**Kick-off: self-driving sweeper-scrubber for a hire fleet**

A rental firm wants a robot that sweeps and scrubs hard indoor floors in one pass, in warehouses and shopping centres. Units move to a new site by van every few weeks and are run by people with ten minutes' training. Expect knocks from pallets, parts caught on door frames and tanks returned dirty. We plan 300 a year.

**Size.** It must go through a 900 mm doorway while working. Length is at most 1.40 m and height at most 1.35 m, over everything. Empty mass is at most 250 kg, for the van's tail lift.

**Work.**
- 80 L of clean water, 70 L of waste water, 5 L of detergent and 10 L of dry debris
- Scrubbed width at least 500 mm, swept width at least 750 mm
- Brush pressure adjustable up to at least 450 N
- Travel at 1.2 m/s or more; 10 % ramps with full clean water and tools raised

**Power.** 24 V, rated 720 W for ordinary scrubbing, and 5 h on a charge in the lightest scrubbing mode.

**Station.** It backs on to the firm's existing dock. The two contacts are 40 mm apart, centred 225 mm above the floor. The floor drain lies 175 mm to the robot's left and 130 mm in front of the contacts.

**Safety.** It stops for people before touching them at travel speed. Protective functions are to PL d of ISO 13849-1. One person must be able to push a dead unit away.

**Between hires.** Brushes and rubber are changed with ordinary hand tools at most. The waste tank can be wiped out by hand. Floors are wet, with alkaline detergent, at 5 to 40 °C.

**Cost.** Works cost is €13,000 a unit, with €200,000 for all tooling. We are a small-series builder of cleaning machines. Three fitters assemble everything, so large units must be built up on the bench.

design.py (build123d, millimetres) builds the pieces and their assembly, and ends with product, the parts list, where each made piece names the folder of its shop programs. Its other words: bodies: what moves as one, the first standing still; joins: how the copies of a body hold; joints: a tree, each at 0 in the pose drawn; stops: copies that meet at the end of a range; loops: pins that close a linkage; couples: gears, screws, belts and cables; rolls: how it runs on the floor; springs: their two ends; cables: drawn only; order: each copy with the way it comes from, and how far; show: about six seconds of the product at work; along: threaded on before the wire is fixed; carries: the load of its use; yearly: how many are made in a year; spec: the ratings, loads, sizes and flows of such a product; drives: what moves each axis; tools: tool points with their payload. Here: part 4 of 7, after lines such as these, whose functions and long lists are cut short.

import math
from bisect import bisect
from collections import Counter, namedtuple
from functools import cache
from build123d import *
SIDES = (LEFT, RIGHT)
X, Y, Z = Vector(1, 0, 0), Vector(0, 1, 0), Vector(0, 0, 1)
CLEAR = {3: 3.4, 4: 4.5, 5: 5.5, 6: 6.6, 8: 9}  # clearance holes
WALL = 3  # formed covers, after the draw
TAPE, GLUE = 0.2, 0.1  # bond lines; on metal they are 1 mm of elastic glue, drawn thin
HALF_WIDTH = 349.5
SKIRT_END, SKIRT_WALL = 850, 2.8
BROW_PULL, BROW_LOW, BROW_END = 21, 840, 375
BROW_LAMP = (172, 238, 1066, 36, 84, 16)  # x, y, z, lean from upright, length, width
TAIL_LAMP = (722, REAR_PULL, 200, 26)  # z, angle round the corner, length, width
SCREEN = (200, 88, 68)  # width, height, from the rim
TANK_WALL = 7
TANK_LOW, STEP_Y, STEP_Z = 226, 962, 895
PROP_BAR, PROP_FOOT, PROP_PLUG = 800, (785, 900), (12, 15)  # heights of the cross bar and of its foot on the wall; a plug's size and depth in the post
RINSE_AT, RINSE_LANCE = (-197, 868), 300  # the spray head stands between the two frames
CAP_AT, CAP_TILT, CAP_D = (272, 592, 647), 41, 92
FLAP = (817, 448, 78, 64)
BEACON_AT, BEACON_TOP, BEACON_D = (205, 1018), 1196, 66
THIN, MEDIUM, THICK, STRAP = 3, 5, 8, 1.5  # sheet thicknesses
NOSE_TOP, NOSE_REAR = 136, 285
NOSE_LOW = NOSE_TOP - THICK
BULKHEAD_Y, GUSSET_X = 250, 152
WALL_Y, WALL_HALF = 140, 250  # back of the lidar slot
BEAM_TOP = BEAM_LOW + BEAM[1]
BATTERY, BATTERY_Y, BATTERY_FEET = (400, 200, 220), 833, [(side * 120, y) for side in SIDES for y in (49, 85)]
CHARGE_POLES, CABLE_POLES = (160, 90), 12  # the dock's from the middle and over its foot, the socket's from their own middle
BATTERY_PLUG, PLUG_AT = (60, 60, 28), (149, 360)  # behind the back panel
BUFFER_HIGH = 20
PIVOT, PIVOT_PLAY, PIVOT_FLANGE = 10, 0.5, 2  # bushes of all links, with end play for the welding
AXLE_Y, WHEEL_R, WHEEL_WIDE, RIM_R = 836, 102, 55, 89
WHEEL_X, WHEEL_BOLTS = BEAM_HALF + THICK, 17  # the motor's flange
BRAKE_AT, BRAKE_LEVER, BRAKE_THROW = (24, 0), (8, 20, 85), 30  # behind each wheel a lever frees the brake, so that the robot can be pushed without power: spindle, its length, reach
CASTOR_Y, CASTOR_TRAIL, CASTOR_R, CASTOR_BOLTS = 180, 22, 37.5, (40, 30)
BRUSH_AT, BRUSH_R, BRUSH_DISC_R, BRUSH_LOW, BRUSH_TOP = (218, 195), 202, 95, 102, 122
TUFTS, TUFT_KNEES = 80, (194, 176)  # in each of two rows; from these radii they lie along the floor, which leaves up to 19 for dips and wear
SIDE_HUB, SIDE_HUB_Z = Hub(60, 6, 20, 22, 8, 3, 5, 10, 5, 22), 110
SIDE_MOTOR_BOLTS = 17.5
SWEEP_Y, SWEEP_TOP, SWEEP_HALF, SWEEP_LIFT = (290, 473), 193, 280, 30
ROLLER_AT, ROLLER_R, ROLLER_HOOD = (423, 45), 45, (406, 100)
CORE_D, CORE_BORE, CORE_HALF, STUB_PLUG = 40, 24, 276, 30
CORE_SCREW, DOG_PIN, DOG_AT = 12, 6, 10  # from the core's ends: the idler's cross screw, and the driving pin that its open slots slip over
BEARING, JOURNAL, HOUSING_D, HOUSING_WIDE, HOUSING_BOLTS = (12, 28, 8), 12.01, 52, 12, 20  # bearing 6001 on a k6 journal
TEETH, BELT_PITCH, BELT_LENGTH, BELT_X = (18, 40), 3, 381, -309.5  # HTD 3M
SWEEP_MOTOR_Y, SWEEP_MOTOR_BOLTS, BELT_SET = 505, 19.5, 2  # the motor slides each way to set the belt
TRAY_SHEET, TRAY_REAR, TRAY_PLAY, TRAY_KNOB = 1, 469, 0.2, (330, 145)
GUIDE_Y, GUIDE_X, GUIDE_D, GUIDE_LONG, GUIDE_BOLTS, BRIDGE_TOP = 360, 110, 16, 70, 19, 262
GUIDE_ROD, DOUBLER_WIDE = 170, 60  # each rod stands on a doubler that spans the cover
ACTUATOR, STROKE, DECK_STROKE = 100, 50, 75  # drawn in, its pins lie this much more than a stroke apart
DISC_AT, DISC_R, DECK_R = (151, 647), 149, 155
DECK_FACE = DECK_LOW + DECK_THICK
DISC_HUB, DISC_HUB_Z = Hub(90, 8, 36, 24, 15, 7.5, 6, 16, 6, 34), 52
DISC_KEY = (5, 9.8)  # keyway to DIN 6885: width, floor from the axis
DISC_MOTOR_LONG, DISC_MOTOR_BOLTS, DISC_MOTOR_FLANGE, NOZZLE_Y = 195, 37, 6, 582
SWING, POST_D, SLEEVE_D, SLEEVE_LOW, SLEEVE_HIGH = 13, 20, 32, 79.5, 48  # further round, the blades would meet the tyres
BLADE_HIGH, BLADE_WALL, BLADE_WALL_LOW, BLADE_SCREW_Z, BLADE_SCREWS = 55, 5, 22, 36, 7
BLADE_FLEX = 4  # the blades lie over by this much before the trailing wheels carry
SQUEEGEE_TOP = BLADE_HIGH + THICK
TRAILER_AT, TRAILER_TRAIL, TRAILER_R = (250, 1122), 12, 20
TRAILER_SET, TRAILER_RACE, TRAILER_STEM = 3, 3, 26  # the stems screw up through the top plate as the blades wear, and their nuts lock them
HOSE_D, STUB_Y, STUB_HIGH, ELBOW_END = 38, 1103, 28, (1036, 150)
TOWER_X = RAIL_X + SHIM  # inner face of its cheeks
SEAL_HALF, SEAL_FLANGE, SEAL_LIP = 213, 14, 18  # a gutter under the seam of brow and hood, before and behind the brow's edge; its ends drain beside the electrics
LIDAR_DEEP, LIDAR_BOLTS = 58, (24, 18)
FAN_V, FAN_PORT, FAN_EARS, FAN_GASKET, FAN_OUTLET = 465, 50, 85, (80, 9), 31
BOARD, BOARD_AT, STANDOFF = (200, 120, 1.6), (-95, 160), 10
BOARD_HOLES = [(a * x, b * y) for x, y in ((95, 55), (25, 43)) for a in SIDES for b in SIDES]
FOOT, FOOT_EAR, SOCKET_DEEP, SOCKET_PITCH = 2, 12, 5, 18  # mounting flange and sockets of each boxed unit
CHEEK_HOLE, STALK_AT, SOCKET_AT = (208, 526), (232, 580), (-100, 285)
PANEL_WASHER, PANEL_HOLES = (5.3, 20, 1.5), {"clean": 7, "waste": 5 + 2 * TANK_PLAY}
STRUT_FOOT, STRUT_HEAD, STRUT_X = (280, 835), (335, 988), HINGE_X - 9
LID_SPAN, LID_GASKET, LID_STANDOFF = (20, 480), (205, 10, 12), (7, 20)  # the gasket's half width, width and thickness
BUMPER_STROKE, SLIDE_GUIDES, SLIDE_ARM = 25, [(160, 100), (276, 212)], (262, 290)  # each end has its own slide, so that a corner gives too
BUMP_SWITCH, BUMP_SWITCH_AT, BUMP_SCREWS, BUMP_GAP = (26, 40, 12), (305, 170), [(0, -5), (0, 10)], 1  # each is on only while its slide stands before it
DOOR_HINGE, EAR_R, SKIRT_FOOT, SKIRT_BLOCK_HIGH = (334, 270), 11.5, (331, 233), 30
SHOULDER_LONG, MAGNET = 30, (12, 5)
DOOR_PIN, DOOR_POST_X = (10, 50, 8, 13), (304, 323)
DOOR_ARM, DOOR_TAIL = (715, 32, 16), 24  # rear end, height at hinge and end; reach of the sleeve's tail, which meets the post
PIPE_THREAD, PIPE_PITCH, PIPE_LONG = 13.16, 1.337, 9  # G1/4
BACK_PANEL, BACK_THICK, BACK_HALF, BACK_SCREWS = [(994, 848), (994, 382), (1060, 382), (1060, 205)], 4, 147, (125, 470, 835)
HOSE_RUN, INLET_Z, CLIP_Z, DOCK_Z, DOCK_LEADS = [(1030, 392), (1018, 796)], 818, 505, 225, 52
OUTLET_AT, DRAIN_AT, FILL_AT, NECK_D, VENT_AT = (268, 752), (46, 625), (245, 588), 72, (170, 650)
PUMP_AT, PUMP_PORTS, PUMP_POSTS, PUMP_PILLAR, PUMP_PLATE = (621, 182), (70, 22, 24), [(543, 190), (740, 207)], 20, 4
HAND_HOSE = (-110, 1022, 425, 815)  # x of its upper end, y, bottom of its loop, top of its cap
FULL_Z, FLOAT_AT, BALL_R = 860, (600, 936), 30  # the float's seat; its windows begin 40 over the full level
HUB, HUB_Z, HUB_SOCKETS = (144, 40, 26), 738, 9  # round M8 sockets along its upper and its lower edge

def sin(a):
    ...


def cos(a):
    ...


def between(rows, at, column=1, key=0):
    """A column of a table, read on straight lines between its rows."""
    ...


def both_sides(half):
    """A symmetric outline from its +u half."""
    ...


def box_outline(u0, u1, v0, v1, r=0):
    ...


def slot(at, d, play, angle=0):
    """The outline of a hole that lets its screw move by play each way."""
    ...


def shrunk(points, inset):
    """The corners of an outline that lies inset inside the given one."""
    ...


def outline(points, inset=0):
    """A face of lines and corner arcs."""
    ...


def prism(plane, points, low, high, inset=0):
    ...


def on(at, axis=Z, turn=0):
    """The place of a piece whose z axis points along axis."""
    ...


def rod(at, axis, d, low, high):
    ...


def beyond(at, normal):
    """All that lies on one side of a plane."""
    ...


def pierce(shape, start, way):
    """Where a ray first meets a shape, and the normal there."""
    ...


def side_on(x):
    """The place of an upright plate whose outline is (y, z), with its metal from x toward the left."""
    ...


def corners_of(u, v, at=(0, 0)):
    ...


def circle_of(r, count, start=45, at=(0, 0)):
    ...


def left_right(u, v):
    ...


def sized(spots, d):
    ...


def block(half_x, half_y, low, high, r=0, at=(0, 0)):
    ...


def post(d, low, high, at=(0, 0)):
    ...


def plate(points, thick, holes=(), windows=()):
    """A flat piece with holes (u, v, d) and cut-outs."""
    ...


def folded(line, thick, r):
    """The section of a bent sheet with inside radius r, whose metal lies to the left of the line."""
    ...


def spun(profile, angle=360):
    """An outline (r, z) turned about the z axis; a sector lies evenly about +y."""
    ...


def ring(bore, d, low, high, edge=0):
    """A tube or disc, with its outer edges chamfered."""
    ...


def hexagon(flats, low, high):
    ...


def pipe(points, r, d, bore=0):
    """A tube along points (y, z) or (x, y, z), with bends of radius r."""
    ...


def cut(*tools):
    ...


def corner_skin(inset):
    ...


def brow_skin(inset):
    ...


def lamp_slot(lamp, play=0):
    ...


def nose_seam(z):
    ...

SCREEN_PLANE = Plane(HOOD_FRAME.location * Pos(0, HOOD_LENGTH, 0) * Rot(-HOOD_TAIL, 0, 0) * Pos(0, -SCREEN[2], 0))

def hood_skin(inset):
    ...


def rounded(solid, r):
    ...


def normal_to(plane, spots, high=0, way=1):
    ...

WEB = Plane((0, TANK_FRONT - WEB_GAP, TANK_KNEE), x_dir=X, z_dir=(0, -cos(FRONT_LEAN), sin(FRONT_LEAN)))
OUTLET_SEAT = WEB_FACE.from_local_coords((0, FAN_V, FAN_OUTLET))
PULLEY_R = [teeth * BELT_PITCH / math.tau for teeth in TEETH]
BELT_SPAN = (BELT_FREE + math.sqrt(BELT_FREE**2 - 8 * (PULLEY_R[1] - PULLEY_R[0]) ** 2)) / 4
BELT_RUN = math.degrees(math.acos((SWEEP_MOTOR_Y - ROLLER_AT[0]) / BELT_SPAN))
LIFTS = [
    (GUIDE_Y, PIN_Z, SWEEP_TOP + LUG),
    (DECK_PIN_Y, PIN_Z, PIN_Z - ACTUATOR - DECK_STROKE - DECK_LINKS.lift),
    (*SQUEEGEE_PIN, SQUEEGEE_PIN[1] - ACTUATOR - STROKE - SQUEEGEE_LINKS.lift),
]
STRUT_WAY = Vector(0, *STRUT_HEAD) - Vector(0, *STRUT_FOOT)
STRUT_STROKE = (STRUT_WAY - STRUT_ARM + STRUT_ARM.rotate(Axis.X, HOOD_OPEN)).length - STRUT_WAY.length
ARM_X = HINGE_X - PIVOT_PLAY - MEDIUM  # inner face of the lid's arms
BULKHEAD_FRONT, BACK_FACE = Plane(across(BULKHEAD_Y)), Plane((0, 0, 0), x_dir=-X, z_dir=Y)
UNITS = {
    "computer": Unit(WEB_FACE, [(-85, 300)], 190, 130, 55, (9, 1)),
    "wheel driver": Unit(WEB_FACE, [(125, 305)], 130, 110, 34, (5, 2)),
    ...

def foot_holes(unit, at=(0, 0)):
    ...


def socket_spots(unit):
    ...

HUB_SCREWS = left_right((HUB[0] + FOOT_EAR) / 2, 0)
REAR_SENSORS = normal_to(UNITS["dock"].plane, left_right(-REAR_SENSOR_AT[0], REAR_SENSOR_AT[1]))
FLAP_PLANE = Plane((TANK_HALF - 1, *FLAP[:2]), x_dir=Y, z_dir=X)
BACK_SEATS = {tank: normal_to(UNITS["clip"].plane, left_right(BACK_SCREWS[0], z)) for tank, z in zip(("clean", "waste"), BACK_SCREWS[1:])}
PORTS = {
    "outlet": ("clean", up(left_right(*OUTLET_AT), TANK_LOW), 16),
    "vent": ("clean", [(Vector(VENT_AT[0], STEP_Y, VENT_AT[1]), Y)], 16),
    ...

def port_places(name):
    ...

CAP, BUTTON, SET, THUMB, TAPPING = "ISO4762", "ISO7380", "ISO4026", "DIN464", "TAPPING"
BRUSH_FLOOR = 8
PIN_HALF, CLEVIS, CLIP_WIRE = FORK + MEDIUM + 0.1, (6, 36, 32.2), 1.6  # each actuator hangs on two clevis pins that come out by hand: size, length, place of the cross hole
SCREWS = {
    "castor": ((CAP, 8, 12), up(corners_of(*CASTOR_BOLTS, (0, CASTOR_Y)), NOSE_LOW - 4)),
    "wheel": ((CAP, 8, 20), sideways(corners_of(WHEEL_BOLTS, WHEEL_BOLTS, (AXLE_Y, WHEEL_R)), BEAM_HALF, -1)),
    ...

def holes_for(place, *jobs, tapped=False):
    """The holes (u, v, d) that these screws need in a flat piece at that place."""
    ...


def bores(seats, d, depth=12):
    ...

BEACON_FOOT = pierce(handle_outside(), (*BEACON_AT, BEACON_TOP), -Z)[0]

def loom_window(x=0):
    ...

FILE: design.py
def make_back_panel():
    upper, lower = UNITS["clip"].plane, UNITS["dock"].plane
    with BuildPart() as back:
        add(prism(Plane.YZ, folded(BACK_PANEL, BACK_THICK, 5), -BACK_HALF, BACK_HALF))
        cut(*(bores(seats, PANEL_HOLES[tank]) for tank, seats in BACK_SEATS.items()), bores([seat for job in ("dock", "clip", "drain clip", "socket") for seat in SCREWS[job][1]], 4))
        cut(bores([(Vector(0, HOSE_RUN[0][0] - 1, BACK_PANEL[1][1] + BACK_THICK), Z), *normal_to(upper, [(0, INLET_Z), DRAIN_AT])], HOSE_D + 4, BACK_THICK + 1))
        cut(bores(normal_to(lower, left_right(DOCK_LEADS, DOCK_Z)), 12), bores(normal_to(lower, UNITS["socket"].spots), 25), bores(REAR_SENSORS, 16))
    return back.part


def make_flap():
    wide, high = FLAP[2] / 2, FLAP[3] / 2
    return plate(box_outline(-wide, wide, -high, high, 5), WALL, holes_for(FLAP_PLANE.location, "flap"), [box_outline(-wide + 6, wide - 6, -high + 5, -high + 13, 4)])


DOOR_SLEEVE_D, DOOR_ARM_X, KNUCKLE_LOW = 20, HALF_WIDTH - WALL - GLUE / 2 - THICK, NOSE_TOP + DOOR_PIN[1] - THICK
DOOR_Z = (NOSE_TOP + KNUCKLE_LOW) / 2


def make_door_sleeve():
    with BuildPart() as sleeve:
        add(ring(DOOR_PIN[0], DOOR_SLEEVE_D, NOSE_TOP + 0.2 - DOOR_Z, KNUCKLE_LOW - 0.6 - DOOR_Z, 0.5))
    return sleeve.part


def make_door_arm():  # it rises before the tray's knob, and keeps the tray in with the sweep unit lifted too
    front, (rear, high, tip), low = DOOR_HINGE[1] + math.sqrt((DOOR_SLEEVE_D / 2) ** 2 - (DOOR_ARM_X - DOOR_HINGE[0]) ** 2), DOOR_ARM, NOSE_TOP + 1
    return plate([(front, low), (rear, low, 6), (rear, low + tip, 6), (TRAY_KNOB[0], TRAY_KNOB[1] + SWEEP_LIFT, 60), (front, low + high)], THICK)


def make_door_tail():
    r, half = DOOR_SLEEVE_D / 2, DOOR_Z - NOSE_TOP - 2
    return plate([(r, -half), (DOOR_TAIL, -half, 1), (DOOR_TAIL, half, 3), (r, half)], THICK)


def make_door_post():
    half = (DOOR_POST_X[1] - DOOR_POST_X[0]) / 2
    return plate(box_outline(-half, half, NOSE_TOP, KNUCKLE_LOW), THICK)


def make_door_knuckle():  # welded on with a pin in its bore and the nose plate's thread
    (x, y), r, inner = DOOR_HINGE, EAR_R - 1, DOOR_POST_X[0]
    return plate([(inner, y + 1.5 * THICK, 1), (inner, y, 3), (x - r, y - r, 6), (x + r, y - r, r), (x + r, y + 1.5 * THICK, r)], THICK, [(x, y, DOOR_PIN[0])])


def make_skirt_block():  # the bumper's end slides past it, up to the foot that carries the skirt
    (x, y), face, foot = SKIRT_FOOT, HALF_WIDTH - SKIRT_WALL - GLUE / 2, round(nose_seam(NOSE_TOP)) + BUMPER_STROKE
    with BuildPart() as part:
        add(prism(Plane.XY, [(x - 9, y - 11, 4), (x + 9, y - 11, 2), (x + 9, foot), (face, foot), (face, foot + 11), (x + 8, foot + 11, 1), (x + 8, y + 11), (x - 9, y + 11, 4)], 0, SKIRT_BLOCK_HIGH))
        cut(post(3.4, 0, SKIRT_BLOCK_HIGH, SKIRT_FOOT))
    return part.part


STALK_PLACE = on((TOWER_X + THIN, *STALK_AT), X)


def make_hatch_stalk():
    at, normal = pierce(corner_skin(WALL), (400, *STALK_AT), -X)
    plane = Plane(STALK_PLACE)
    with BuildPart() as stalk:
        add(post(20, 0.2, 90))
        cut(beyond(plane.to_local_coords(at - normal * 2 * GLUE), plane.to_local_coords(plane.origin + normal)), post(MAGNET[0] + 0.1, 0, MAGNET[1]))
    return stalk.part


GRIP_PLANE = Plane(SCREEN_PLANE.location * Pos(0, SCREEN[2] - 11, GLUE / 2))


def make_hood_grip():
    with BuildPart() as grip:
        add(prism(Plane.YZ, [(-7, 0), (7, 0), (10, 12, 1), (7, 14, 1), (2, 4, 3), (-7, 2)], -45, 45))
    return grip.part


def make_control_board():
    return plate(box_outline(-BOARD[0] / 2, BOARD[0] / 2, -BOARD[1] / 2, BOARD[1] / 2, 3), BOARD[2], sized(BOARD_HOLES, 3.2))


# ======== Bought: fasteners
CAP_HEADS = {3: 5.5, 4: 7, 5: 8.5, 6: 10, 8: 13}
KEYS = {3: 2.5, 4: 3, 5: 4, 6: 5, 8: 6}
NIP = 0.04  # what a pressed bush is larger than its reamed hole; knurls and weld collars are drawn at this size too
STRETCH = 2  # what a rubber cuff is smaller than its spigot


@cache
def make_screw(standard, d, length):
    r = d / 2
    shank = [(0, -length), (r - 0.12 * d, -length), (r, 0.12 * d - length), (r, 0)]
    with BuildPart() as screw:
        if standard == CAP:
            head = CAP_HEADS[d] / 2
            add(spun([*shank, (head, 0), (head, 0.9 * d), (head - 0.08 * d, d), (0, d)]))
            cut(hexagon(KEYS[d], 0.45 * d, d))
        elif standard == BUTTON:
            head = {5: 9.5, 6: 10.5, 8: 14}[d] / 2
            add(spun([*shank, (head, 0), (head, 0.12 * d), (0.75 * head, 0.45 * d, 0.5 * d), (0.45 * head, 0.55 * d), (0, 0.55 * d)]))
            cut(hexagon(KEYS[d] - 1, 0.15 * d, d))
        elif standard == THUMB:
            add(spun([*shank, (d, 0), (d, 1.5 * d), (2 * d, 1.5 * d, 0.1 * d), (2 * d, 2.3 * d, 0.1 * d), (0, 2.3 * d)]))
        elif standard == SET:
            add(spun([*shank, (0, 0)]))
            cut(hexagon(r, -0.6 * d, 0))
        else:
            add(spun([(0, -length), (0.4, -length), (r, 0.8 * d - length), (r, 0), (4, 0), (4, 2), (2.6, 3.5), (0, 3.5)]))
            cut(block(2.1, 0.5, 1.5, 4), block(0.5, 2.1, 1.5, 4))
    return screw.part


def make_nut(d, flats, high):
    with BuildPart() as nut:
        add(hexagon(flats, 0, high))
        add(ring(d, flats * 1.16, 0, high, flats * 0.07), mode=Mode.INTERSECT)
    return nut.part


def make_lock_nut(d):
    flats, body, high = {4: (7, 3.2, 5), 6: (10, 5.2, 7)}[d]
    with BuildPart() as nut:
        add([make_nut(d, flats, body), ring(d, 0.94 * flats, body - 0.6, high, 0.1 * d)])
    return nut.part


def make_washer(bore, d, thick):
    with BuildPart() as washer:
        add(ring(bore, d, 0, thick))
    return washer.part


def make_shoulder_screw(d, long, thread_d, thread_long):
    (head, high), r = {8: (13, 5.5), 10: (16, 7), 12: (18, 9)}[d], d / 2 - 0.01
    with BuildPart() as screw:
        add(spun([(0, -thread_long), (thread_d / 2, -thread_long), (thread_d / 2, 0), (r, 0), (r, long), (head / 2, long), (head / 2, long + high), (0, long + high)]))
        cut(hexagon(d / 2, long + 2, long + high))
    return screw.part


def make_strut_stud():
    with BuildPart() as pin:
        add(spun([(0, 0), (3, 0), (3, 19.4), (2.4, 20), (0, 20)]))
    return pin.part


def make_driving_pin():
    with BuildPart() as pin:
        add(ring(0, DOG_PIN + 0.012, 0, CORE_D, 0.5))  # m6
    return pin.part


def make_clevis_pin():
    d, long, hole = CLEVIS
    with BuildPart() as pin:
        add([ring(0, d, -long, 1, 0.8), ring(0, 10, 0, 2, 0.3)])
        cut(rod((0, 0, -hole), X, CLIP_WIRE + 0.1, -d, d))
    return pin.part


def make_r_clip():
    grip, eye, bend = (CLEVIS[0] + CLIP_WIRE) / 2 + 0.05, 2.4 * CLIP_WIRE, 2 * CLIP_WIRE
    y = 3.2 * CLIP_WIRE
    x = math.sqrt((grip + bend) ** 2 - y**2)
    back, f, g = -x - math.sqrt((bend + eye) ** 2 - (y - eye) ** 2), eye / (eye + bend), grip / (grip + bend)
    with BuildPart() as clip:
        with BuildLine() as wire:
            leg = Line((12, 0), (back, 0))
            for end in ((back + f * (-x - back), eye + f * (y - eye)), (-g * x, g * y), (g * x, g * y), (x + 0.77 * bend, y - 0.64 * bend)):
                leg = TangentArc(leg @ 1, end, tangent=leg % 1)
        with BuildSketch(Plane((12, 0, 0), z_dir=-X)):
            Circle(CLIP_WIRE / 2)
        sweep(path=wire.line)
    return clip.part


def make_lid_standoff():
    d, long = LID_STANDOFF
    with BuildPart() as standoff:
        add(post(d + NIP, 0, long))
        cut(post(5, long - 10, long))
    return standoff.part


def make_grommet(hole, bore, panel):
    r, lip, flange = hole / 2, hole / 2 + 2, 1.5
    with BuildPart() as grommet:
        add(spun([(bore / 2, flange, 0.4), (lip, flange, 0.8), (lip, 0), (r, 0), (r, -panel), (lip, -panel), (lip, -panel - flange, 0.8), (bore / 2, -panel - flange, 0.4)]))
    return grommet.part


def make_edge_trim():
    with BuildPart() as trim:
        add(plate(shrunk(loom_window(), -5), MEDIUM + 2, windows=[shrunk(loom_window(), 1)]).moved(Pos(0, 0, -1)))
        cut(plate(shrunk(loom_window(), -6), MEDIUM, windows=[loom_window()]))
    return trim.part


def make_hood_seal():
    """Its flange sticks under the brow, and the shut hood presses its lip."""
    def under(skin, x, y):
        return pierce(skin(WALL), (x, y, 1300), -Z)[0].Z

    front, rear, sections = BROW_END - SEAL_FLANGE, BROW_END + SEAL_LIP, []
    for x in (SEAL_HALF * k / 8 for k in range(-8, 9)):
        start, end, lip = under(brow_skin, x, front) - GLUE / 2, under(brow_skin, x, BROW_END) - GLUE / 2, under(hood_skin, x, rear)
        section = [(front, start), (BROW_END, end), (BROW_END + 2, lip - 5), (rear - 4, lip - 5), (rear - 1, lip), (rear + 1, lip + 0.3), (rear - 2, lip - 7), (BROW_END - 1, lip - 7), (front, start - 2)]
        sections.append(Plane.YZ.offset(x) * outline(section))
    with BuildPart() as seal:
        loft(sections, ruled=True)
    return seal.part


def make_pillar(length):
    with BuildPart() as pillar:
        add([hexagon(8, 0, length), post(5, -8, 0)])
        cut(post(5, length - min(length - 1.5, 12), length))
    return pillar.part


def make_boss(size):
    with BuildPart() as boss:
        add(ring(0, size.d + NIP, -size.long, -0.5, 0.5))
        cut(post(size.insert_d, -size.insert_long, 0))
    return boss.part


def make_weld_plug():
    d, deep = PROP_PLUG
    with BuildPart() as plug:
        add(ring(0, d + NIP, -TANK_WALL - deep, 0, 0.5))
    return plug.part


def make_insert(size):
    with BuildPart() as insert:
        add(post(size.insert_d, -size.insert_long, 0))
        cut(post(size.thread, -size.deep, 0))
    return insert.part


def make_post_insert():
    with BuildPart() as insert:
        add(ring(5, 6, -8, 0))
    return insert.part


def make_board_standoff():
    with BuildPart() as standoff:
        add(ring(3, 4.2, 0, STANDOFF))
    return standoff.part


def make_buffer():
    with BuildPart() as buffer:
        add([spun([(0, 0), (8, 0), (8, 2), (7, BUFFER_HIGH / 2, 40), (8, BUFFER_HIGH - 2), (8, BUFFER_HIGH), (0, BUFFER_HIGH)]), post(5, -8, 0)])
        cut(post(5, BUFFER_HIGH - 9, BUFFER_HIGH))
    return buffer.part


def make_magnet():
    with BuildPart() as magnet:
        add(ring(0, MAGNET[0], 0, MAGNET[1], 0.2))
    return magnet.part


def make_star_knob():
    with BuildPart() as knob:
        add(ring(0, 42, 22, 38, 3))
        cut([post(13, 20, 40, at) for at in circle_of(23, 7)])
        add([ring(0, 18, 0, 24, 1), post(8, -12, 0)])
    return knob.part


# ======== Bought: wheels, drives and bearings
WHEEL_GAP = 4  # from the motor plate to the wheel
WHEEL_FACE = WHEEL_GAP + WHEEL_WIDE


def make_wheel_stator():
    with BuildPart() as stator:
        add([post(64, 0, 8), ring(0, 160, 8, 44, 3)])
        cut([post(8, 0, 15, at) for at in corners_of(WHEEL_BOLTS, WHEEL_BOLTS)], post(12, 0, 12))
        cut(post(BRAKE_LEVER[0] + 0.1, 0, 20.05, BRAKE_AT), Pos(*BRAKE_AT) * spun(box_outline(3, 8.1, 11.95, 18.05), 2 * BRAKE_THROW + 30))
    return stator.part


def make_brake_spindle():
    """Turned either way, its cam lifts the brake and rests past centre."""
    d, long, _ = BRAKE_LEVER
    with BuildPart() as spindle:
        add([post(d, -long, 20), block(2.8, 2.8, -long - 3.9, -long), spun(box_outline(3, 8, 12, 18), 30)])
        cut(post(4, -long - 4, 6 - long))
    return spindle.part


def make_brake_lever():
    _, long, reach = BRAKE_LEVER
    with BuildPart() as lever:
        add([prism(Plane.XY, [(-8, -8, 7), (reach, -6, 5), (reach, 6, 5), (-8, 8, 7)], -long - 4, -long), Pos(reach - 7, 0) * ring(0, 16, -long - 12, 8 - long, 2)])
        cut(block(2.82, 2.82, -long - 4, -long))
    return lever.part


def make_wheel_rotor():
    face = [(RIM_R, WHEEL_FACE - 2), (RIM_R - 2, WHEEL_FACE), (74, WHEEL_FACE), (72, WHEEL_FACE - 1.5), (28, WHEEL_FACE - 1.5), (26, WHEEL_FACE + 1), (0, WHEEL_FACE + 1)]
    with BuildPart() as rotor:
        add(spun([(0, 44.1), (80.1, 44.1), (80.1, 7.9), (32.05, 7.9), (32.05, WHEEL_GAP), (RIM_R, WHEEL_GAP), *face]))
        screws = circle_of(80.5, 8, 0)
        cut([post(10, WHEEL_FACE - 4, WHEEL_FACE, at) for at in screws])
        add([post(8, WHEEL_FACE - 4, WHEEL_FACE - 0.5, at) for at in screws])
        cut([Pos(*at) * hexagon(4, WHEEL_FACE - 3, WHEEL_FACE) for at in screws])
    return rotor.part


def make_tyre():
    with BuildPart() as tyre:
        add(spun([(RIM_R, WHEEL_GAP), (WHEEL_R, WHEEL_GAP, 9), (WHEEL_R, WHEEL_FACE - 1, 9), (RIM_R, WHEEL_FACE - 1)]))
    return tyre.part


def make_castor_plate():
    with BuildPart() as top:
        add([block(50, 42.5, -4, 0, 8), ring(0, 56, -13, -4, 2), post(12, -17.1, -13), post(20, -20, -17.1)])
        cut([post(CLEAR[8], -4, 0, at) for at in corners_of(*CASTOR_BOLTS)])
    return top.part


def fork(top, axle, trail, half, sheet, pin):
    """A castor's fork with its axle, which trails toward +y."""
    side = [(-half - 6, top), (half + 10, top), (trail + pin + 2, axle - pin, pin * 0.8), (trail - pin, axle - pin, pin * 0.8)]
    with BuildPart() as part:
        add(prism(Plane.YZ, side, -half - sheet, half + sheet))
        cut(block(half, 99, axle - 2 * pin, top - 4))
        add(rod((0, trail, axle), X, pin, -half - sheet - 2, half + sheet + 2))
    return part.part


def make_castor_fork():
    with BuildPart() as part:
        add(fork(-13.05, CASTOR_R - NOSE_LOW, CASTOR_TRAIL, 18, 3, 10))
        cut(post(12.1, -20, 0))
    return part.part


def small_wheel(r, half, hub, pin):
    with BuildPart() as wheel:
        add(spun([(pin / 2 + 0.05, -hub), (pin, -hub), (pin, -half + 2), (r * 0.7, -half + 2), (r * 0.7, -half), (r, -half, half / 3), (r, half, half / 3), (r * 0.7, half), (r * 0.7, half - 2), (pin, half - 2), (pin, hub), (pin / 2 + 0.05, hub)]))
    return wheel.part


def make_castor_wheel():
    return small_wheel(CASTOR_R, 15, 17.8, 10)


def make_trailer_stem():
    race = -TRAILER_SET - TRAILER_RACE
    with BuildPart() as stem:
        add([post(8, -TRAILER_SET, TRAILER_STEM), ring(0, 20, race, -TRAILER_SET, 0.5), post(6, race - 4.1, race), post(9, race - 5.5, race - 4.1)])
        cut(hexagon(4, TRAILER_STEM - 4, TRAILER_STEM))
    return stem.part


def make_trailer_fork():
    top = -TRAILER_SET - TRAILER_RACE - 0.05
    with BuildPart() as part:
        add(fork(top, TRAILER_R + BLADE_FLEX - BLADE_HIGH, TRAILER_TRAIL, 8, 2, 6))
        cut(post(6.1, top - 5, 0))
    return part.part


def make_trailer_wheel():
    return small_wheel(TRAILER_R, 7, 7.8, 6)


def motor(d, long, gear, pilot, shaft):
    """A motor standing on its face, with its gear head of that length."""
    r = d / 2
    with BuildPart() as case:
        add(spun([(0, -2.5), (pilot / 2, -2.5), (pilot / 2, 0), (r, 0), (r, gear), (r - 1, gear), (r - 1, gear + 2), (r, gear + 2), (r, long - 10), (r - 1, long - 10), (r - 1, long, 3), (0, long)]))
        cut(post(shaft + 0.04, -3, 14))
    return case.part


def motor_shaft(d, long, flat):
    with BuildPart() as shaft:
        add(ring(0, d - 0.02, -long, 13.9, 0.5))
        cut(block(d, d, -long, -6, at=(0, flat + d)))
    return shaft.part


def make_side_motor():
    with BuildPart() as case:
        add(motor(45, 117, 48, 25, SIDE_HUB.bore))
        cut([post(4, 0, 10, at) for at in circle_of(SIDE_MOTOR_BOLTS, 4)])
    return case.part


def make_side_motor_shaft():
    return motor_shaft(SIDE_HUB.bore, 22, SIDE_HUB.flat)


def make_sweep_motor():
    with BuildPart() as case:
        add(motor(56, 110, 14, 22, 8))
        cut([post(4, 0, 9, at) for at in circle_of(SWEEP_MOTOR_BOLTS, 4)])
    return case.part


def make_sweep_motor_shaft():
    return motor_shaft(8, 33, 3.5)


def make_disc_motor():
    with BuildPart() as case:
        add([motor(80, DISC_MOTOR_LONG, 62, 40, DISC_HUB.bore), plate(box_outline(-45, 45, -45, 45, 6), DISC_MOTOR_FLANGE, [*sized(corners_of(DISC_MOTOR_BOLTS, DISC_MOTOR_BOLTS), CLEAR[6]), (0, 0, 40)])])
    return case.part


def make_disc_motor_shaft():
    (wide, floor), shoulder = DISC_KEY, DISC_HUB_Z + DISC_HUB.high - DECK_FACE
    with BuildPart() as shaft:
        add([ring(0, DISC_HUB.bore - 0.02, -29, 13.9, 0.5), post(22, shoulder, -3)])
        add(prism(Plane.YZ, slot((0, shoulder - 11), wide - 0.02, 6.5, 90), 0, floor - 0.3))
    return shaft.part


def make_actuator_housing(stroke):
    with BuildPart() as housing:
        add([prism(Plane.YZ, [(-10, -10, 10), (10, -10, 10), (10, 14), (-10, 14)], -10, 10), block(41, 22, 14, 44, 22, (19, 0))])
        add([post(30, 44, ACTUATOR + stroke - 16), Pos(38, 0) * ring(0, 36, 42, 102, 2)])
        cut(post(24.1, 46, 54 + stroke), post(20.1, 46, ACTUATOR + stroke), rod((0, 0, 0), X, 6.2, -10, 10))
    return housing.part


def make_actuator_rod(stroke):
    with BuildPart() as ram:
        add([post(24, 46, 54), ring(0, 20, 50, ACTUATOR + stroke + 9, 2)])
        cut(rod((0, 0, ACTUATOR + stroke), X, 6.2, -10, 10))
    return ram.part


ACTUATORS = [Pos(0, y, top) * Rot(180, 0, 0) for y, top, _ in LIFTS]


def make_linear_bush():
    with BuildPart() as bush:
        add([ring(GUIDE_D + 0.04, 48, 0, 6), ring(GUIDE_D + 0.04, 28, 0, GUIDE_LONG, 0.5)])
        cut([post(CLEAR[4], 0, 6, at) for at in circle_of(GUIDE_BOLTS, 4)])
    return bush.part


def make_guide_rod():
    with BuildPart() as guide:
        add(ring(0, GUIDE_D, 0, GUIDE_ROD, 0.6))
        cut(post(8, 0, 18), post(8, GUIDE_ROD - 18, GUIDE_ROD))
    return guide.part


def make_swing_bush():
    with BuildPart() as bush:
        add([ring(POST_D + 0.02, POST_D + 4 + NIP, -14, 0), ring(POST_D + 0.02, 30, 0, 2)])
    return bush.part


def make_inner_ring():
    with BuildPart() as inner:
        add(ring(BEARING[0], 17.1, 0, BEARING[2]))
    return inner.part


def make_outer_ring():
    with BuildPart() as outer:
        add(ring(17.2, BEARING[1], 0, BEARING[2], 0.3))
    return outer.part


BELT_SINK = 0.38  # pitch line over the pulley's teeth


def pulley(r, bore, boss):
    with BuildPart() as wheel:
        add([ring(bore, 2 * (r - BELT_SINK), -5.5, 5.5), ring(bore, 2 * r + 4, -6.5, -5.5), ring(bore, 2 * r + 4, 5.5, 6.5), ring(bore, boss, 6.5, 14.5)])
        cut(rod((0, 0, 10.5), X, 4, 0, boss))
    return wheel.part


def make_small_pulley():
    return pulley(PULLEY_R[0], 8, 18)


def make_large_pulley():
    return pulley(PULLEY_R[1], 10, 28)


def make_belt():
    def loop(over):
        small, large = (r + over for r in PULLEY_R)
        lean = math.degrees(math.asin((large - small) / BELT_SPAN))
        tips = [(at + r * sin(lean), side * r * cos(lean)) for at, r in ((0, large), (BELT_SPAN, small)) for side in SIDES]
        edges = [Edge.make_three_point_arc(tips[0], (-large, 0), tips[1]), Edge.make_line(tips[1], tips[3]), Edge.make_three_point_arc(tips[3], (BELT_SPAN + small, 0), tips[2]), Edge.make_line(tips[2], tips[0])]
        return Face(Wire(edges))

    with BuildPart() as belt:
        with BuildSketch():
            add(loop(0.9))
            add(loop(-BELT_SINK), mode=Mode.SUBTRACT)
        extrude(amount=4.5, both=True)
    return belt.part


BELT_PLACE = side_on(BELT_X) * Pos(*ROLLER_AT) * Rot(0, 0, BELT_RUN)


def make_strut_tube():
    blade = ARM_X - STRUT_X
    with BuildPart() as tube:
        add([prism(Plane.YZ, [(-9, -9, 7), (9, -9, 7), (4, 25), (-4, 25)], blade, blade + MEDIUM), ring(0, 15, 20, 124, 1)])
        cut(rod((0, 0, 0), X, PIVOT, -20, 20), post(12.1, 26, 32 + STRUT_STROKE), post(6.1, 26, 124))
    return tube.part


def make_strut_rod():
    long, blade = STRUT_WAY.length, ARM_X - PIVOT_PLAY - MEDIUM - STRUT_X
    with BuildPart() as ram:
        add([post(12, 26, 32), post(6, 32, long - 16), prism(Plane.YZ, [(-5, long - 20), (5, long - 20), (10, long + 9, 7), (-10, long + 9, 7)], blade, blade + MEDIUM)])
        cut(rod((0, 0, long), X, PIVOT, -20, 20))
    return ram.part


# ======== Bought: brushes
def make_side_brush_disc():
    seat = SIDE_HUB.flange / 2 + 0.2
    with BuildPart() as disc:
        add(spun([(8, BRUSH_LOW), (BRUSH_DISC_R, BRUSH_LOW), (BRUSH_DISC_R, BRUSH_LOW + 6), (BRUSH_DISC_R - 18, BRUSH_TOP), (seat, BRUSH_TOP), (seat, SIDE_HUB_Z), (8, SIDE_HUB_Z)]))
        cut([post(CLEAR[5], BRUSH_LOW, SIDE_HUB_Z, at) for at in circle_of(SIDE_HUB.circle, 3, 30)])
    return disc.part


def make_bristles():
    root, top, tufts = BRUSH_DISC_R - 2, BRUSH_LOW - 1, []
    for row, (start, knee) in enumerate(zip((root, root - 10), TUFT_KNEES)):
        side = prism(Plane.YZ, [(start, top), (knee, 1.1), (BRUSH_R, 1.1), (BRUSH_R, 0), (knee - 0.8, 0), (start - 1.9, top)], -4, 4)
        tuft = side & prism(Plane.XY, both_sides([(1.9, start - 2), (3.7, BRUSH_R + 1)]), -1, BRUSH_LOW)
        tufts += [tuft.rotate(Axis.Z, (k + row / 2) * 360 / TUFTS) for k in range(TUFTS)]
    with BuildPart() as bristles:
        add([ring(2 * root - 28, 2 * root + 2, BRUSH_LOW - 1.5, BRUSH_LOW), *tufts])
    return bristles.part


def make_roller_brush():
    r = DOG_PIN / 2 + 0.1
    dog = both_sides([(r + 5, -CORE_HALF), (r, 5 - CORE_HALF), (r, DOG_AT + DOG_PIN - CORE_HALF, r)])  # a lead-in, and 3 of end float
    with BuildPart() as roller:
        add(post(CORE_D, -CORE_HALF, CORE_HALF))
        row = prism(Plane.XY, [(19, -1.5), (ROLLER_R - 0.2, -3.5), (ROLLER_R - 0.2, 3.5), (19, 1.5)], 22 - CORE_HALF, CORE_HALF - 22)
        add([row.rotate(Axis.Z, k * 30) for k in range(12)])
        cut(post(CORE_BORE, -CORE_HALF, CORE_HALF), rod((0, 0, CORE_HALF - CORE_SCREW), Y, CLEAR[5], 0, CORE_D))
        cut([prism(plane, dog, -CORE_D, CORE_D) for plane in (Plane.XZ, Plane.YZ)])
    return roller.part


def make_scrub_disc():
    seat, floor = DISC_HUB.flange / 2 + 0.2, DISC_HUB_Z - BRUSH_FLOOR
    with BuildPart() as disc:
        add(spun([(12, floor), (48, floor), (52, 32), (DISC_R - 6, 32), (DISC_R - 6, 44), (80, DISC_HUB_Z + 2), (74, DISC_HUB_Z + 2), (72, 42), (58, 42), (56, DISC_HUB_Z + 2), (seat, DISC_HUB_Z + 2), (seat, DISC_HUB_Z - 3), (12, DISC_HUB_Z - 3)]))
        tuft = spun([(78, 32), (76, 0.1), (DISC_R, 0.1), (DISC_R - 8, 32)], 11)
        add([tuft.rotate(Axis.Z, k * 15) for k in range(24)])
        cut([post(12, floor, DISC_HUB_Z, at) for at in circle_of(DISC_HUB.circle, 3, 30)], [post(10, 30, 44, at) for at in circle_of(65, 6)])
    return disc.part


def make_clutch_plate():
    with BuildPart() as clutch:
        add(ring(24, DISC_HUB.flange + 0.4, DISC_HUB_Z - 3, DISC_HUB_Z))
        cut([post(10.6, DISC_HUB_Z - 3, DISC_HUB_Z, at) for at in circle_of(DISC_HUB.circle, 3, 30)])
    return clutch.part


# ======== Bought: water and air
def make_suction_fan():
    with BuildPart() as fan:
        add(spun([(0, 0), (72.5, 0), (72.5, 56, 6), (46, 58), (46, 100), (36, 110), (0, 110)]))
        add([rod((0, 0, FAN_OUTLET), -X, HOSE_D, 60, 96), *(block(14, 9, 0, 4, 8, (FAN_EARS - 5, 0)).rotate(Axis.Z, a) for a in (30, 150, 270))])
        cut(post(FAN_PORT, 0, 48), rod((0, 0, FAN_OUTLET), -X, HOSE_D - 6, 0, 96), [post(CLEAR[4], 0, 4, at) for at in circle_of(FAN_EARS, 3, 30)])
        cut([block(8, 3, 68, 94, at=(48, 0)).rotate(Axis.Z, k * 45) for k in range(8)])
    return fan.part


def make_silencer():
    with BuildPart() as silencer:
        add(spun([((HOSE_D - STRETCH) / 2, 0), (23, 0), (23, 18), (28, 24), (28, 100), (15, 100), (15, 16), ((HOSE_D - STRETCH) / 2, 16)]))
    return silencer.part


EXHAUST = [(0, 0), (39, 0), (39, -45)]  # down into the hose that takes the damp air out under the chassis
EXHAUST_PLACE = Plane(OUTLET_SEAT - X * 162, x_dir=-WEB.z_dir, z_dir=WEB.y_dir).location


def make_exhaust_elbow():
    with BuildPart() as elbow:
        add(pipe(EXHAUST, 20, 30 + STRETCH, 28))
    return elbow.part


CAGE_D, CAGE_DEEP, CAGE_WINDOW = 76, 95, 36  # at rest the ball lies below the windows, out of the draught


def make_float_cage():
    (port, axis), seat = PORTS["fan"][1][0], Vector(0, *FLOAT_AT)
    start, bore, inside = port - seat, FAN_PORT - 6, CAGE_D - 6
    standpipe = [tuple(p)[1:] for p in (start, start - axis * 36, Vector(0, -56, 26), Vector(0, -20, 26))]
    with BuildPart() as cage:
        add([pipe(standpipe, 30, FAN_PORT + NIP, bore), rod(start, axis, FAN_PORT + 10, -TANK_WALL - 4, -TANK_WALL - 1), post(CAGE_D, -CAGE_DEEP - 3, 53)])
        cut(pipe(standpipe, 30, bore))
        cut(post(inside, 3, 49), post(bore, 0, 3), post(2 * BALL_R + 4, -CAGE_DEEP, 0), post(20, -CAGE_DEEP - 3, -CAGE_DEEP))
        cut([block(10, CAGE_D / 2, -CAGE_WINDOW, -2, at=(0, CAGE_D / 2)).rotate(Axis.Z, 50 * k) for k in range(-2, 3)])
    return cage.part


def make_float_ball():
    with BuildPart() as ball:
        with Locations((0, 0, math.sqrt(BALL_R**2 - 10**2) - CAGE_DEEP)):
            Sphere(BALL_R - 0.05)
    return ball.part


def make_inlet_elbow():
    with BuildPart() as elbow:
        add(pipe([(0, 0), (-52, 0), (-52, 125)], 28, HOSE_D + 6 + NIP, HOSE_D))
    return elbow.part


def make_suction_hose():
    (y0, z0), (y1, z1) = HOSE_RUN
    way, r = Vector(0, y1 - y0, z1 - z0), HOSE_D / 2
    ribs = [(r - 2.5 * (k % 2), k * 4) for k in range(int((way.length - 12) / 8) * 2 + 1)]
    bend = (y1 + way.Y / way.Z * (INLET_Z - z1), INLET_Z)
    with BuildPart() as hose:
        add(on((0, y0, z0), way) * spun([(r - 4.5, 0), *ribs, (r - 2, way.length - 7), (r - 2, way.length - 1), (r - 4.5, way.length - 1)]))
        add(pipe([tuple(Vector(0, y1, z1) - way.normalized() * 4)[1:], bend, (STEP_Y - 20, INLET_Z)], 22, HOSE_D + STRETCH, HOSE_D - 8))
    return hose.part


def make_hose_elbow():
    top, (y, z) = SQUEEGEE_TOP + STUB_HIGH, ELBOW_END
    with BuildPart() as elbow:
        add(pipe([(STUB_Y, top), (STUB_Y, top + 24), (y, top + 24), (y, z)], 22, HOSE_D, HOSE_D - 6))
        add(Pos(0, STUB_Y) * spun([((HOSE_D - STRETCH) / 2, top - 20), (HOSE_D / 2 + 3, top - 20), (HOSE_D / 2 + 3, top + 1.5), (HOSE_D / 2 - 2, top + 1.5), (HOSE_D / 2 - 2, top), ((HOSE_D - STRETCH) / 2, top)]))
    return elbow.part


def make_drain_spigot():
    with BuildPart() as spigot:
        add([ring(HOSE_D - 9, HOSE_D - 2 + NIP, -TANK_WALL - 1, 2), ring(HOSE_D - 9, HOSE_D - 6 + STRETCH, 0, 50, 1)])
    return spigot.part


def make_drain_hose():
    (x, y, low, top), (start, _) = HAND_HOSE, PORTS["hand drain"][1][0]
    with BuildPart() as hose:
        add(pipe([tuple(start + Y * 20), (start.X, y, start.Z), (start.X, y, low), (x, y, low), (x, y, top - 5)], 23, HOSE_D, HOSE_D - 6))
        add(Pos(x, y) * ring(0, HOSE_D + 6, top - 24, top, 2))
    return hose.part


def barb(low, d=10):
    return spun([(0, low), (d / 2, low), (d / 2, low + 12), (d / 2 + 1, low + 12), (d / 2 - 0.5, low + 20), (0, low + 20)])


def make_tank_fitting():
    with BuildPart() as fitting:
        add([post(16 + NIP, -TANK_WALL - 1, 0), hexagon(20, 0, 5), post(PIPE_THREAD, 5, 5 + PIPE_LONG)])
        cut(post(7, -20, 30))
    return fitting.part


def make_strainer():
    with BuildPart() as strainer:
        add([ring(0, 36, 0, 28, 2), ring(0, 34, 24, 68, 3), on((0, 0, 17), Y) * barb(16), block(2, 6, 8, 24, 1, (0, -22))])
        cut(post(PIPE_THREAD, 0, PIPE_LONG + 1), post(7, 0, 32), rod((0, 0, 17), Y, 7, 0, 40), post(28, 30, 64))
    return strainer.part


def make_tank_vent():
    with BuildPart() as vent:
        add([post(16 + NIP, -TANK_WALL - 4, 0), ring(0, 24, 0, 16, 2)])
        cut(post(10, -20, 12), rod((0, 0, 8), Y, 6, 0, 20))
    return vent.part


def make_rinse_elbow():
    with BuildPart() as elbow:
        add([post(16 + NIP, -TANK_WALL - 8, 0), ring(0, 20, 0, 24, 2), block(8, 7, 5, 21, at=(0, 7)), rod((0, 0, 13), Y, PIPE_THREAD, 14, 14 + PIPE_LONG)])
        add([post(12, -RINSE_LANCE, 0), ring(0, 15, -RINSE_LANCE - 12, 12 - RINSE_LANCE, 3)])
        cut(post(8, -RINSE_LANCE - 8, 18), rod((0, 0, 13), Y, 7, 0, 30))
        cut([rod((0, 0, -RINSE_LANCE), (u, v, way), 1, 0, 14) for way in SIDES for u, v in circle_of(1, 3, 30 * way)])
    return elbow.part


RINSE_VALVE_PLACE = port_places("rinse")[0] * on((0, 14, 13), Y)

def make_rinse_valve():  # shut unless it rinses, so that the vacuum draws no clean water through the idle pump
    with BuildPart() as valve:
        add([block(11, 11, 0, 40, 3), barb(40), rod((0, 0, 24), X, 20, 0, 42)])
        cut(post(PIPE_THREAD, 0, PIPE_LONG + 1), post(7, 0, 22), post(7, 26, 70))
    return valve.part


def make_deck_nozzle():
    with BuildPart() as nozzle:
        add([post(6, -8, 0), hexagon(10, 0, 6), barb(6, 6)])
        cut(post(3.5, -20, 30))
    return nozzle.part


def make_level_switch():
    with BuildPart() as switch:
        add([post(16 + NIP, -TANK_WALL - 4, 0), ring(0, 14, -60, -TANK_WALL, 3), hexagon(20, 0, 8)])
        add(spun([(0, -TANK_WALL - 0.3), (8.4, -TANK_WALL - 0.3), (7, -TANK_WALL - 6), (0, -TANK_WALL - 6)]))  # the barb snaps in behind the wall
    return switch.part


def make_drain_valve():
    with BuildPart() as valve:
        add([post(25 + NIP, -TANK_WALL - 2, 0), ring(0, 42, 0, 70, 3), rod((0, 0, 56), Y, 26, 0, 40), block(24, 20, 10, 54, 5, (0, -38))])
        cut(post(19, -20, 62), rod((0, 0, 56), Y, 19, 0, 40))
    return valve.part


def make_gauge_elbow():
    with BuildPart() as elbow:
        add([post(12 + NIP, -TANK_WALL - 2, 0), spun([(0, 0), (12, 0), (12, 17, 6), (0, 17)]), rod((0, 0, 9), Y, 15, 0, 20)])
        cut(post(6, -20, 13), rod((0, 0, 9), Y, 10.6, 10, 20), rod((0, 0, 9), Y, 5, 0, 20))
    return elbow.part


GAUGE_ENDS = [at + X * 9 + Z * way * 10.3 for (at, _), way in zip(PORTS["gauge"][1], SIDES)]


def make_gauge_tube():
    with BuildPart() as tube:
        add(ring(7, 10, 0, (GAUGE_ENDS[1] - GAUGE_ENDS[0]).length))
    return tube.part


def make_filler_neck():
    with BuildPart() as neck:
        add([ring(NECK_D - 8, NECK_D - 0.1, -6, 0), ring(NECK_D - 8, NECK_D + 14, 0, 6)])
    return neck.part


def make_filler_cap():
    r = CAP_D / 2
    with BuildPart() as cap:
        add(spun([(0, 0), (NECK_D / 2 - 4.3, 0), (NECK_D / 2 - 4.3, 6), (r, 6), (r, 14, 3), (r - 8, 14, 2), (r - 18, 7), (0, 7)]))
        add(block(7, r - 6, 6.5, 17, 4))
        cut(post(6, 10, 17))  # the mouth of its vent valve
    return cap.part


CANISTER_PLACE, CANISTER_CAP, CANISTER_INLET = Pos(0, (WALL_Y + THIN + BULKHEAD_Y) / 2, NOSE_TOP), (-115, -15), (125, -32)


def make_canister():
    with BuildPart() as can:
        add(rounded(block(GUSSET_X - 1, 52, 0, 178), 10))
        cut(rounded(block(GUSSET_X - 3, 50, 4, 176), 8), block(60, 60, 0, 2))
        add([Pos(*CANISTER_CAP) * ring(0, 44, 177, 186, 2), Pos(*CANISTER_INLET) * barb(177, 14)])
        cut(post(8, 160, 190, CANISTER_CAP), post(10, 160, 200, CANISTER_INLET))
    return can.part


def make_detergent_filler():  # behind the hatch, outside the electrics' bay
    neck = on((0, 0, 8), Y + Z)
    with BuildPart() as filler:
        add([neck * post(26, 0, 22), neck * ring(0, 32, 18, 28, 1.5)])
        cut(block(20, 20, -20, 0))
        add([boxed("filler", body=False), ring(0, 30, 0, 18, 2), post(24.6, -THIN, 0), post(14 + STRETCH, -15, 0)])
        cut(neck * post(21, 4, 25), post(12, -15, 14))
    return filler.part


def make_filler_elbow():
    with BuildPart() as elbow:
        add([ring(0, 20, -33, -THIN - 1, 1), on((0, 0, -23), -Y) * barb(7, 14)])
        cut(post(14, -30, 0), rod((0, 0, -23), -Y, 10, 0, 30))
    return elbow.part


# ======== Bought: electrics
def boxed(name, fins=0, body=True):
    """A unit on its mounting flange, with keyed sockets and cooling fins on top."""
    unit = UNITS[name]
    half, long, taken = unit.wide / 2, unit.long / 2, unit.sockets[1] * SOCKET_PITCH + 2
    with BuildPart() as box:
        add(plate(box_outline(-half - FOOT_EAR, half + FOOT_EAR, -long, long, 3), FOOT, sized(foot_holes(unit), CLEAR[4])))
        if body:
            add(block(half, long, 0, unit.high, 3))
        for k in range(fins):
            cut(block(2, long - taken / 2, unit.high - 8, unit.high, at=((k + 1) * unit.wide / (fins + 1) - half, taken / 2)))
        for at in socket_spots(unit):
            cut(prism(Plane(Pos(*at)), [(-5.5, -5.5), (5.5, -5.5), (5.5, 3.5), (3.5, 5.5), (-5.5, 5.5)], unit.high - SOCKET_DEEP, unit.high))
    return box.part


def make_computer():
    return boxed("computer", 17)


def make_wheel_driver():
    return boxed("wheel driver", 11)


def make_brush_driver():
    return boxed("brush driver", 5)


def make_converter():
    return boxed("converter", 7)


def make_bus():
    return boxed("bus")


def make_safety_relay():
    return boxed("relay")


def hub_sockets(way):
    """The mouths along the rear hub's upper (1) or lower (-1) edge, from the left."""
    wide, long, high = HUB
    return [(Vector((k + 0.5) * wide / HUB_SOCKETS - wide / 2, way * long / 2, high - 9), Y * way) for k in range(HUB_SOCKETS)]


def make_rear_hub():
    half, long = HUB[0] / 2, HUB[1] / 2
    with BuildPart() as box:
        add([plate(box_outline(-half - FOOT_EAR, half + FOOT_EAR, -long, long, 3), FOOT, sized(HUB_SCREWS, CLEAR[5])), block(half, long, 0, HUB[2], 3)])
        cut(bores(hub_sockets(1) + hub_sockets(-1), 8, SOCKET_DEEP))
    return box.part


def make_fuse():
    with BuildPart() as holder:
        add([boxed("fuse", body=False), block(30, 15, 0, 33, 3)])
        cut([post(8.4, UNITS["fuse"].high, 33, at) for at in left_right(22, 0)])  # its cover lets in nothing but the leads
    return holder.part


def make_contactor():
    with BuildPart() as contactor:
        add([boxed("contactor", body=False), ring(0, 48, 0, 46, 2), block(21, 10, 46, 61, 8)])
        cut([post(8, UNITS["contactor"].high, 61, at) for at in left_right(12, 0)])
    return contactor.part


def make_pump():
    end, apart, high = PUMP_PORTS
    with BuildPart() as pump:
        add([boxed("solution pump", body=False), block(50, 18, 0, 14), rod((0, 0, 36), X, 54, -58, 20), rod((0, 0, 36), X, 64, 20, 58)])
        add([rod((0, side * apart, high), X, 12, 50, end) for side in SIDES])
        cut([rod((0, side * apart, high), X, 8, 38, end) for side in SIDES], rod((44, 0, high), Y, 6, -apart, apart))
    return pump.part


def make_dosing_pump():
    with BuildPart() as pump:
        add([boxed("dosing pump", body=False), ring(0, 34, 0, 34), ring(0, 48, 34, 55, 3), *(rod((x, 0, 44), -Y, 6, 0, 32) for x in (-12, 12))])
    return pump.part


def make_valve():
    with BuildPart() as valve:
        add([boxed("valve", body=False), block(24, 14, 0, 28, 3), block(15, 16, 28, 55, 4), rod((0, 0, 18), X, 12, -34, 34), *(rod((x, 0, 18), -Y, 9, 0, 26) for x in (-12, 12))])
        cut(rod((0, 0, 18), X, 7, -34, 34), [rod((x, 0, 18), -Y, 5, 0, 26) for x in (-12, 12)])
    return valve.part


def make_dock():
    with BuildPart() as dock:
        add([boxed("dock"), *(post(11.6, -BACK_THICK - 4, 0, at) for at in left_right(DOCK_LEADS, 0))])  # moulded spouts take the leads through the panel
        cut([block(4, 8, 12, 45, at=at) for at in left_right(20, 0)])
    return dock.part


def make_hose_clip():
    centre = between(HOSE_RUN, CLIP_Z, 0, 1) - BACK_PANEL[0][0] - BACK_THICK
    with BuildPart() as clip:
        add(boxed("clip"))
        cut(prism(Plane.XZ, [(-19.6, -1), (19.6, -1), (19.6, centre + 19.6, 19.6), (-19.6, centre + 19.6, 19.6)], -20, 20))
    return clip.part


def make_drain_clip():
    unit, r = UNITS["drain clip"], HOSE_D / 2
    with BuildPart() as clip:
        add(boxed("drain clip"))
        cut(rod((0, 0, HAND_HOSE[1] - unit.plane.origin.Y), Y, HOSE_D + 0.2, -r, r))
    return clip.part


def make_charge_socket():
    with BuildPart() as socket:
        add([boxed("socket", body=False), ring(0, 32, 0, UNITS["socket"].high, 1), post(24.6, -36, 0)])
    return socket.part


SOCKET_POLES = [(SOCKET_AT[0] + side * CABLE_POLES, SOCKET_AT[1] - BEAM_TOP - THIN) for side in SIDES]
PLUG_PLACE = BACK_FACE.offset(BATTERY_Y + BATTERY[1] / 2).location * Pos(-PLUG_AT[0], PLUG_AT[1])
PLUG_NOSE = [(-24, -24), (24, -24), (24, 14), (14, 24), (-24, 24)]
BATTERY_PLACE = Pos(0, BATTERY_Y, BEAM_TOP + THIN)


def make_battery():
    half, long = BATTERY[0] / 2, BATTERY[1] / 2
    with BuildPart() as pack:
        add([block(half, long, 0, BATTERY[2], 6), *(rod((x, long, z), Y, 18, 0, 6) for x, z in (*left_right(*CHARGE_POLES), *SOCKET_POLES))])
        cut([post(6, 0, 12, at) for at in BATTERY_FEET], [block(45, 12, 160, 186, 4, at) for at in left_right(60, long)])
        cut(BATTERY_PLACE.inverse() * PLUG_PLACE * prism(Plane.XY, PLUG_NOSE, -14, 0))
    return pack.part


def make_battery_plug():
    wide, long, high = BATTERY_PLUG
    with BuildPart() as plug:
        add([block(wide / 2, long / 2, 0, high, 4), prism(Plane.XY, PLUG_NOSE, -13, 0, -NIP / 2)])
    return plug.part


def make_top_lidar():
    with BuildPart() as lidar:
        add([block(32.5, 32.5, 0, 34, 7), spun([(0, 34), (31, 34), (31, LIDAR_DEEP - 5), (25, LIDAR_DEEP - 2), (25, LIDAR_DEEP + 25, 23), (0, LIDAR_DEEP + 25)])])
        cut([post(4, 0, 7, at) for at in corners_of(*LIDAR_BOLTS)])
    return lidar.part


def make_slot_lidar():
    with BuildPart() as lidar:
        add([block(30, 28, 0, 38, 8), spun([(0, 38), (22, 38), (28, 76), (0, 76)]), block(34, 43, 76, 83, 14, (0, 2))])
        cut([post(4, 0, 10, at) for at in left_right(22, 0)])
    return lidar.part


def make_depth_camera():
    with BuildPart() as camera:
        add(block(62, 13, 0, 26, 12))
        cut([post(4, 0, 8, at) for at in left_right(47.5, 0)], [post(11, 25, 26, (x, 0)) for x in (-47, -12, 16, 47)])
    return camera.part


def make_bump_switch():
    wide, long, high = BUMP_SWITCH
    return plate(box_outline(-wide / 2, wide / 2, -long / 2, long / 2, 2), high, windows=[slot(at, CLEAR[4], 2, 90) for at in BUMP_SCREWS])


def eye(face):
    """A sensor or lamp for a 16 mm hole."""
    with BuildPart() as sensor:
        add(spun([(0, -13), (7.97, -13), (7.97, 0.15), (10, 0.15), (10, 1.2), (8.5, 2), *face]))
    return sensor.part


def make_camera():
    return eye([(5, 2), (4, 0.8), (0, 1.4)])


def make_ultrasonic_sensor():
    return eye([(6.5, 2), (6.5, 1.5), (0, 1.5)])


def make_fill_light():
    return eye([(4, 2), (2, 3.2), (0, 3.4)])


def make_brow_light():
    with BuildPart() as strip:
        add(prism(Plane.XY, lamp_slot(BROW_LAMP, GLUE / 2), -12, 2))
        add(rod((0, 0, -209), X, 420, -20, 20), mode=Mode.INTERSECT)
    return strip.part


def make_tail_light():
    with BuildPart() as strip:
        add(prism(Plane.XY, lamp_slot(TAIL_LAMP, GLUE / 2), -6, 1))
    return strip.part


def make_spot_lamp():
    with BuildPart() as lamp:
        add([post(10, -14, 0), post(26, 0, 4), prism(Plane.XZ, folded([(-40, 60), (-40, 4), (40, 4), (40, 60)], 3, 3), -9, 9)])
        add(prism(Plane.XZ, box_outline(-37, 37, 32, 76, 14), -12, 24))
        cut([block(2, 4, 32, 76, at=(x, 12)) for x in range(-24, 25, 8)])
    return lamp.part


def make_spot_lens():
    with BuildPart() as lens:
        add(prism(Plane.XZ, box_outline(-34, 34, 35, 73, 12), 24, 28))
    return lens.part


BEACON_HIGH = BEACON_TOP - BEACON_FOOT.Z


def make_beacon_pole():
    r = BEACON_D / 2 - 2
    with BuildPart() as pole:
        add(spun([(0, -56), (6, -56), (6, -12), (6.5, -6.3), (6, -6.3), (6, 3), (11, 3), (11, 26), (8, 30), (8, BEACON_HIGH - 52), (r, BEACON_HIGH - 40, 6), (r, BEACON_HIGH - 20), (0, BEACON_HIGH - 20)]))
    return pole.part


def make_beacon_lens():
    with BuildPart() as lens:
        add(spun([(0, BEACON_HIGH - 20), (BEACON_D / 2, BEACON_HIGH - 20), (BEACON_D / 2 - 1, BEACON_HIGH, 8), (0, BEACON_HIGH)]))
    return lens.part
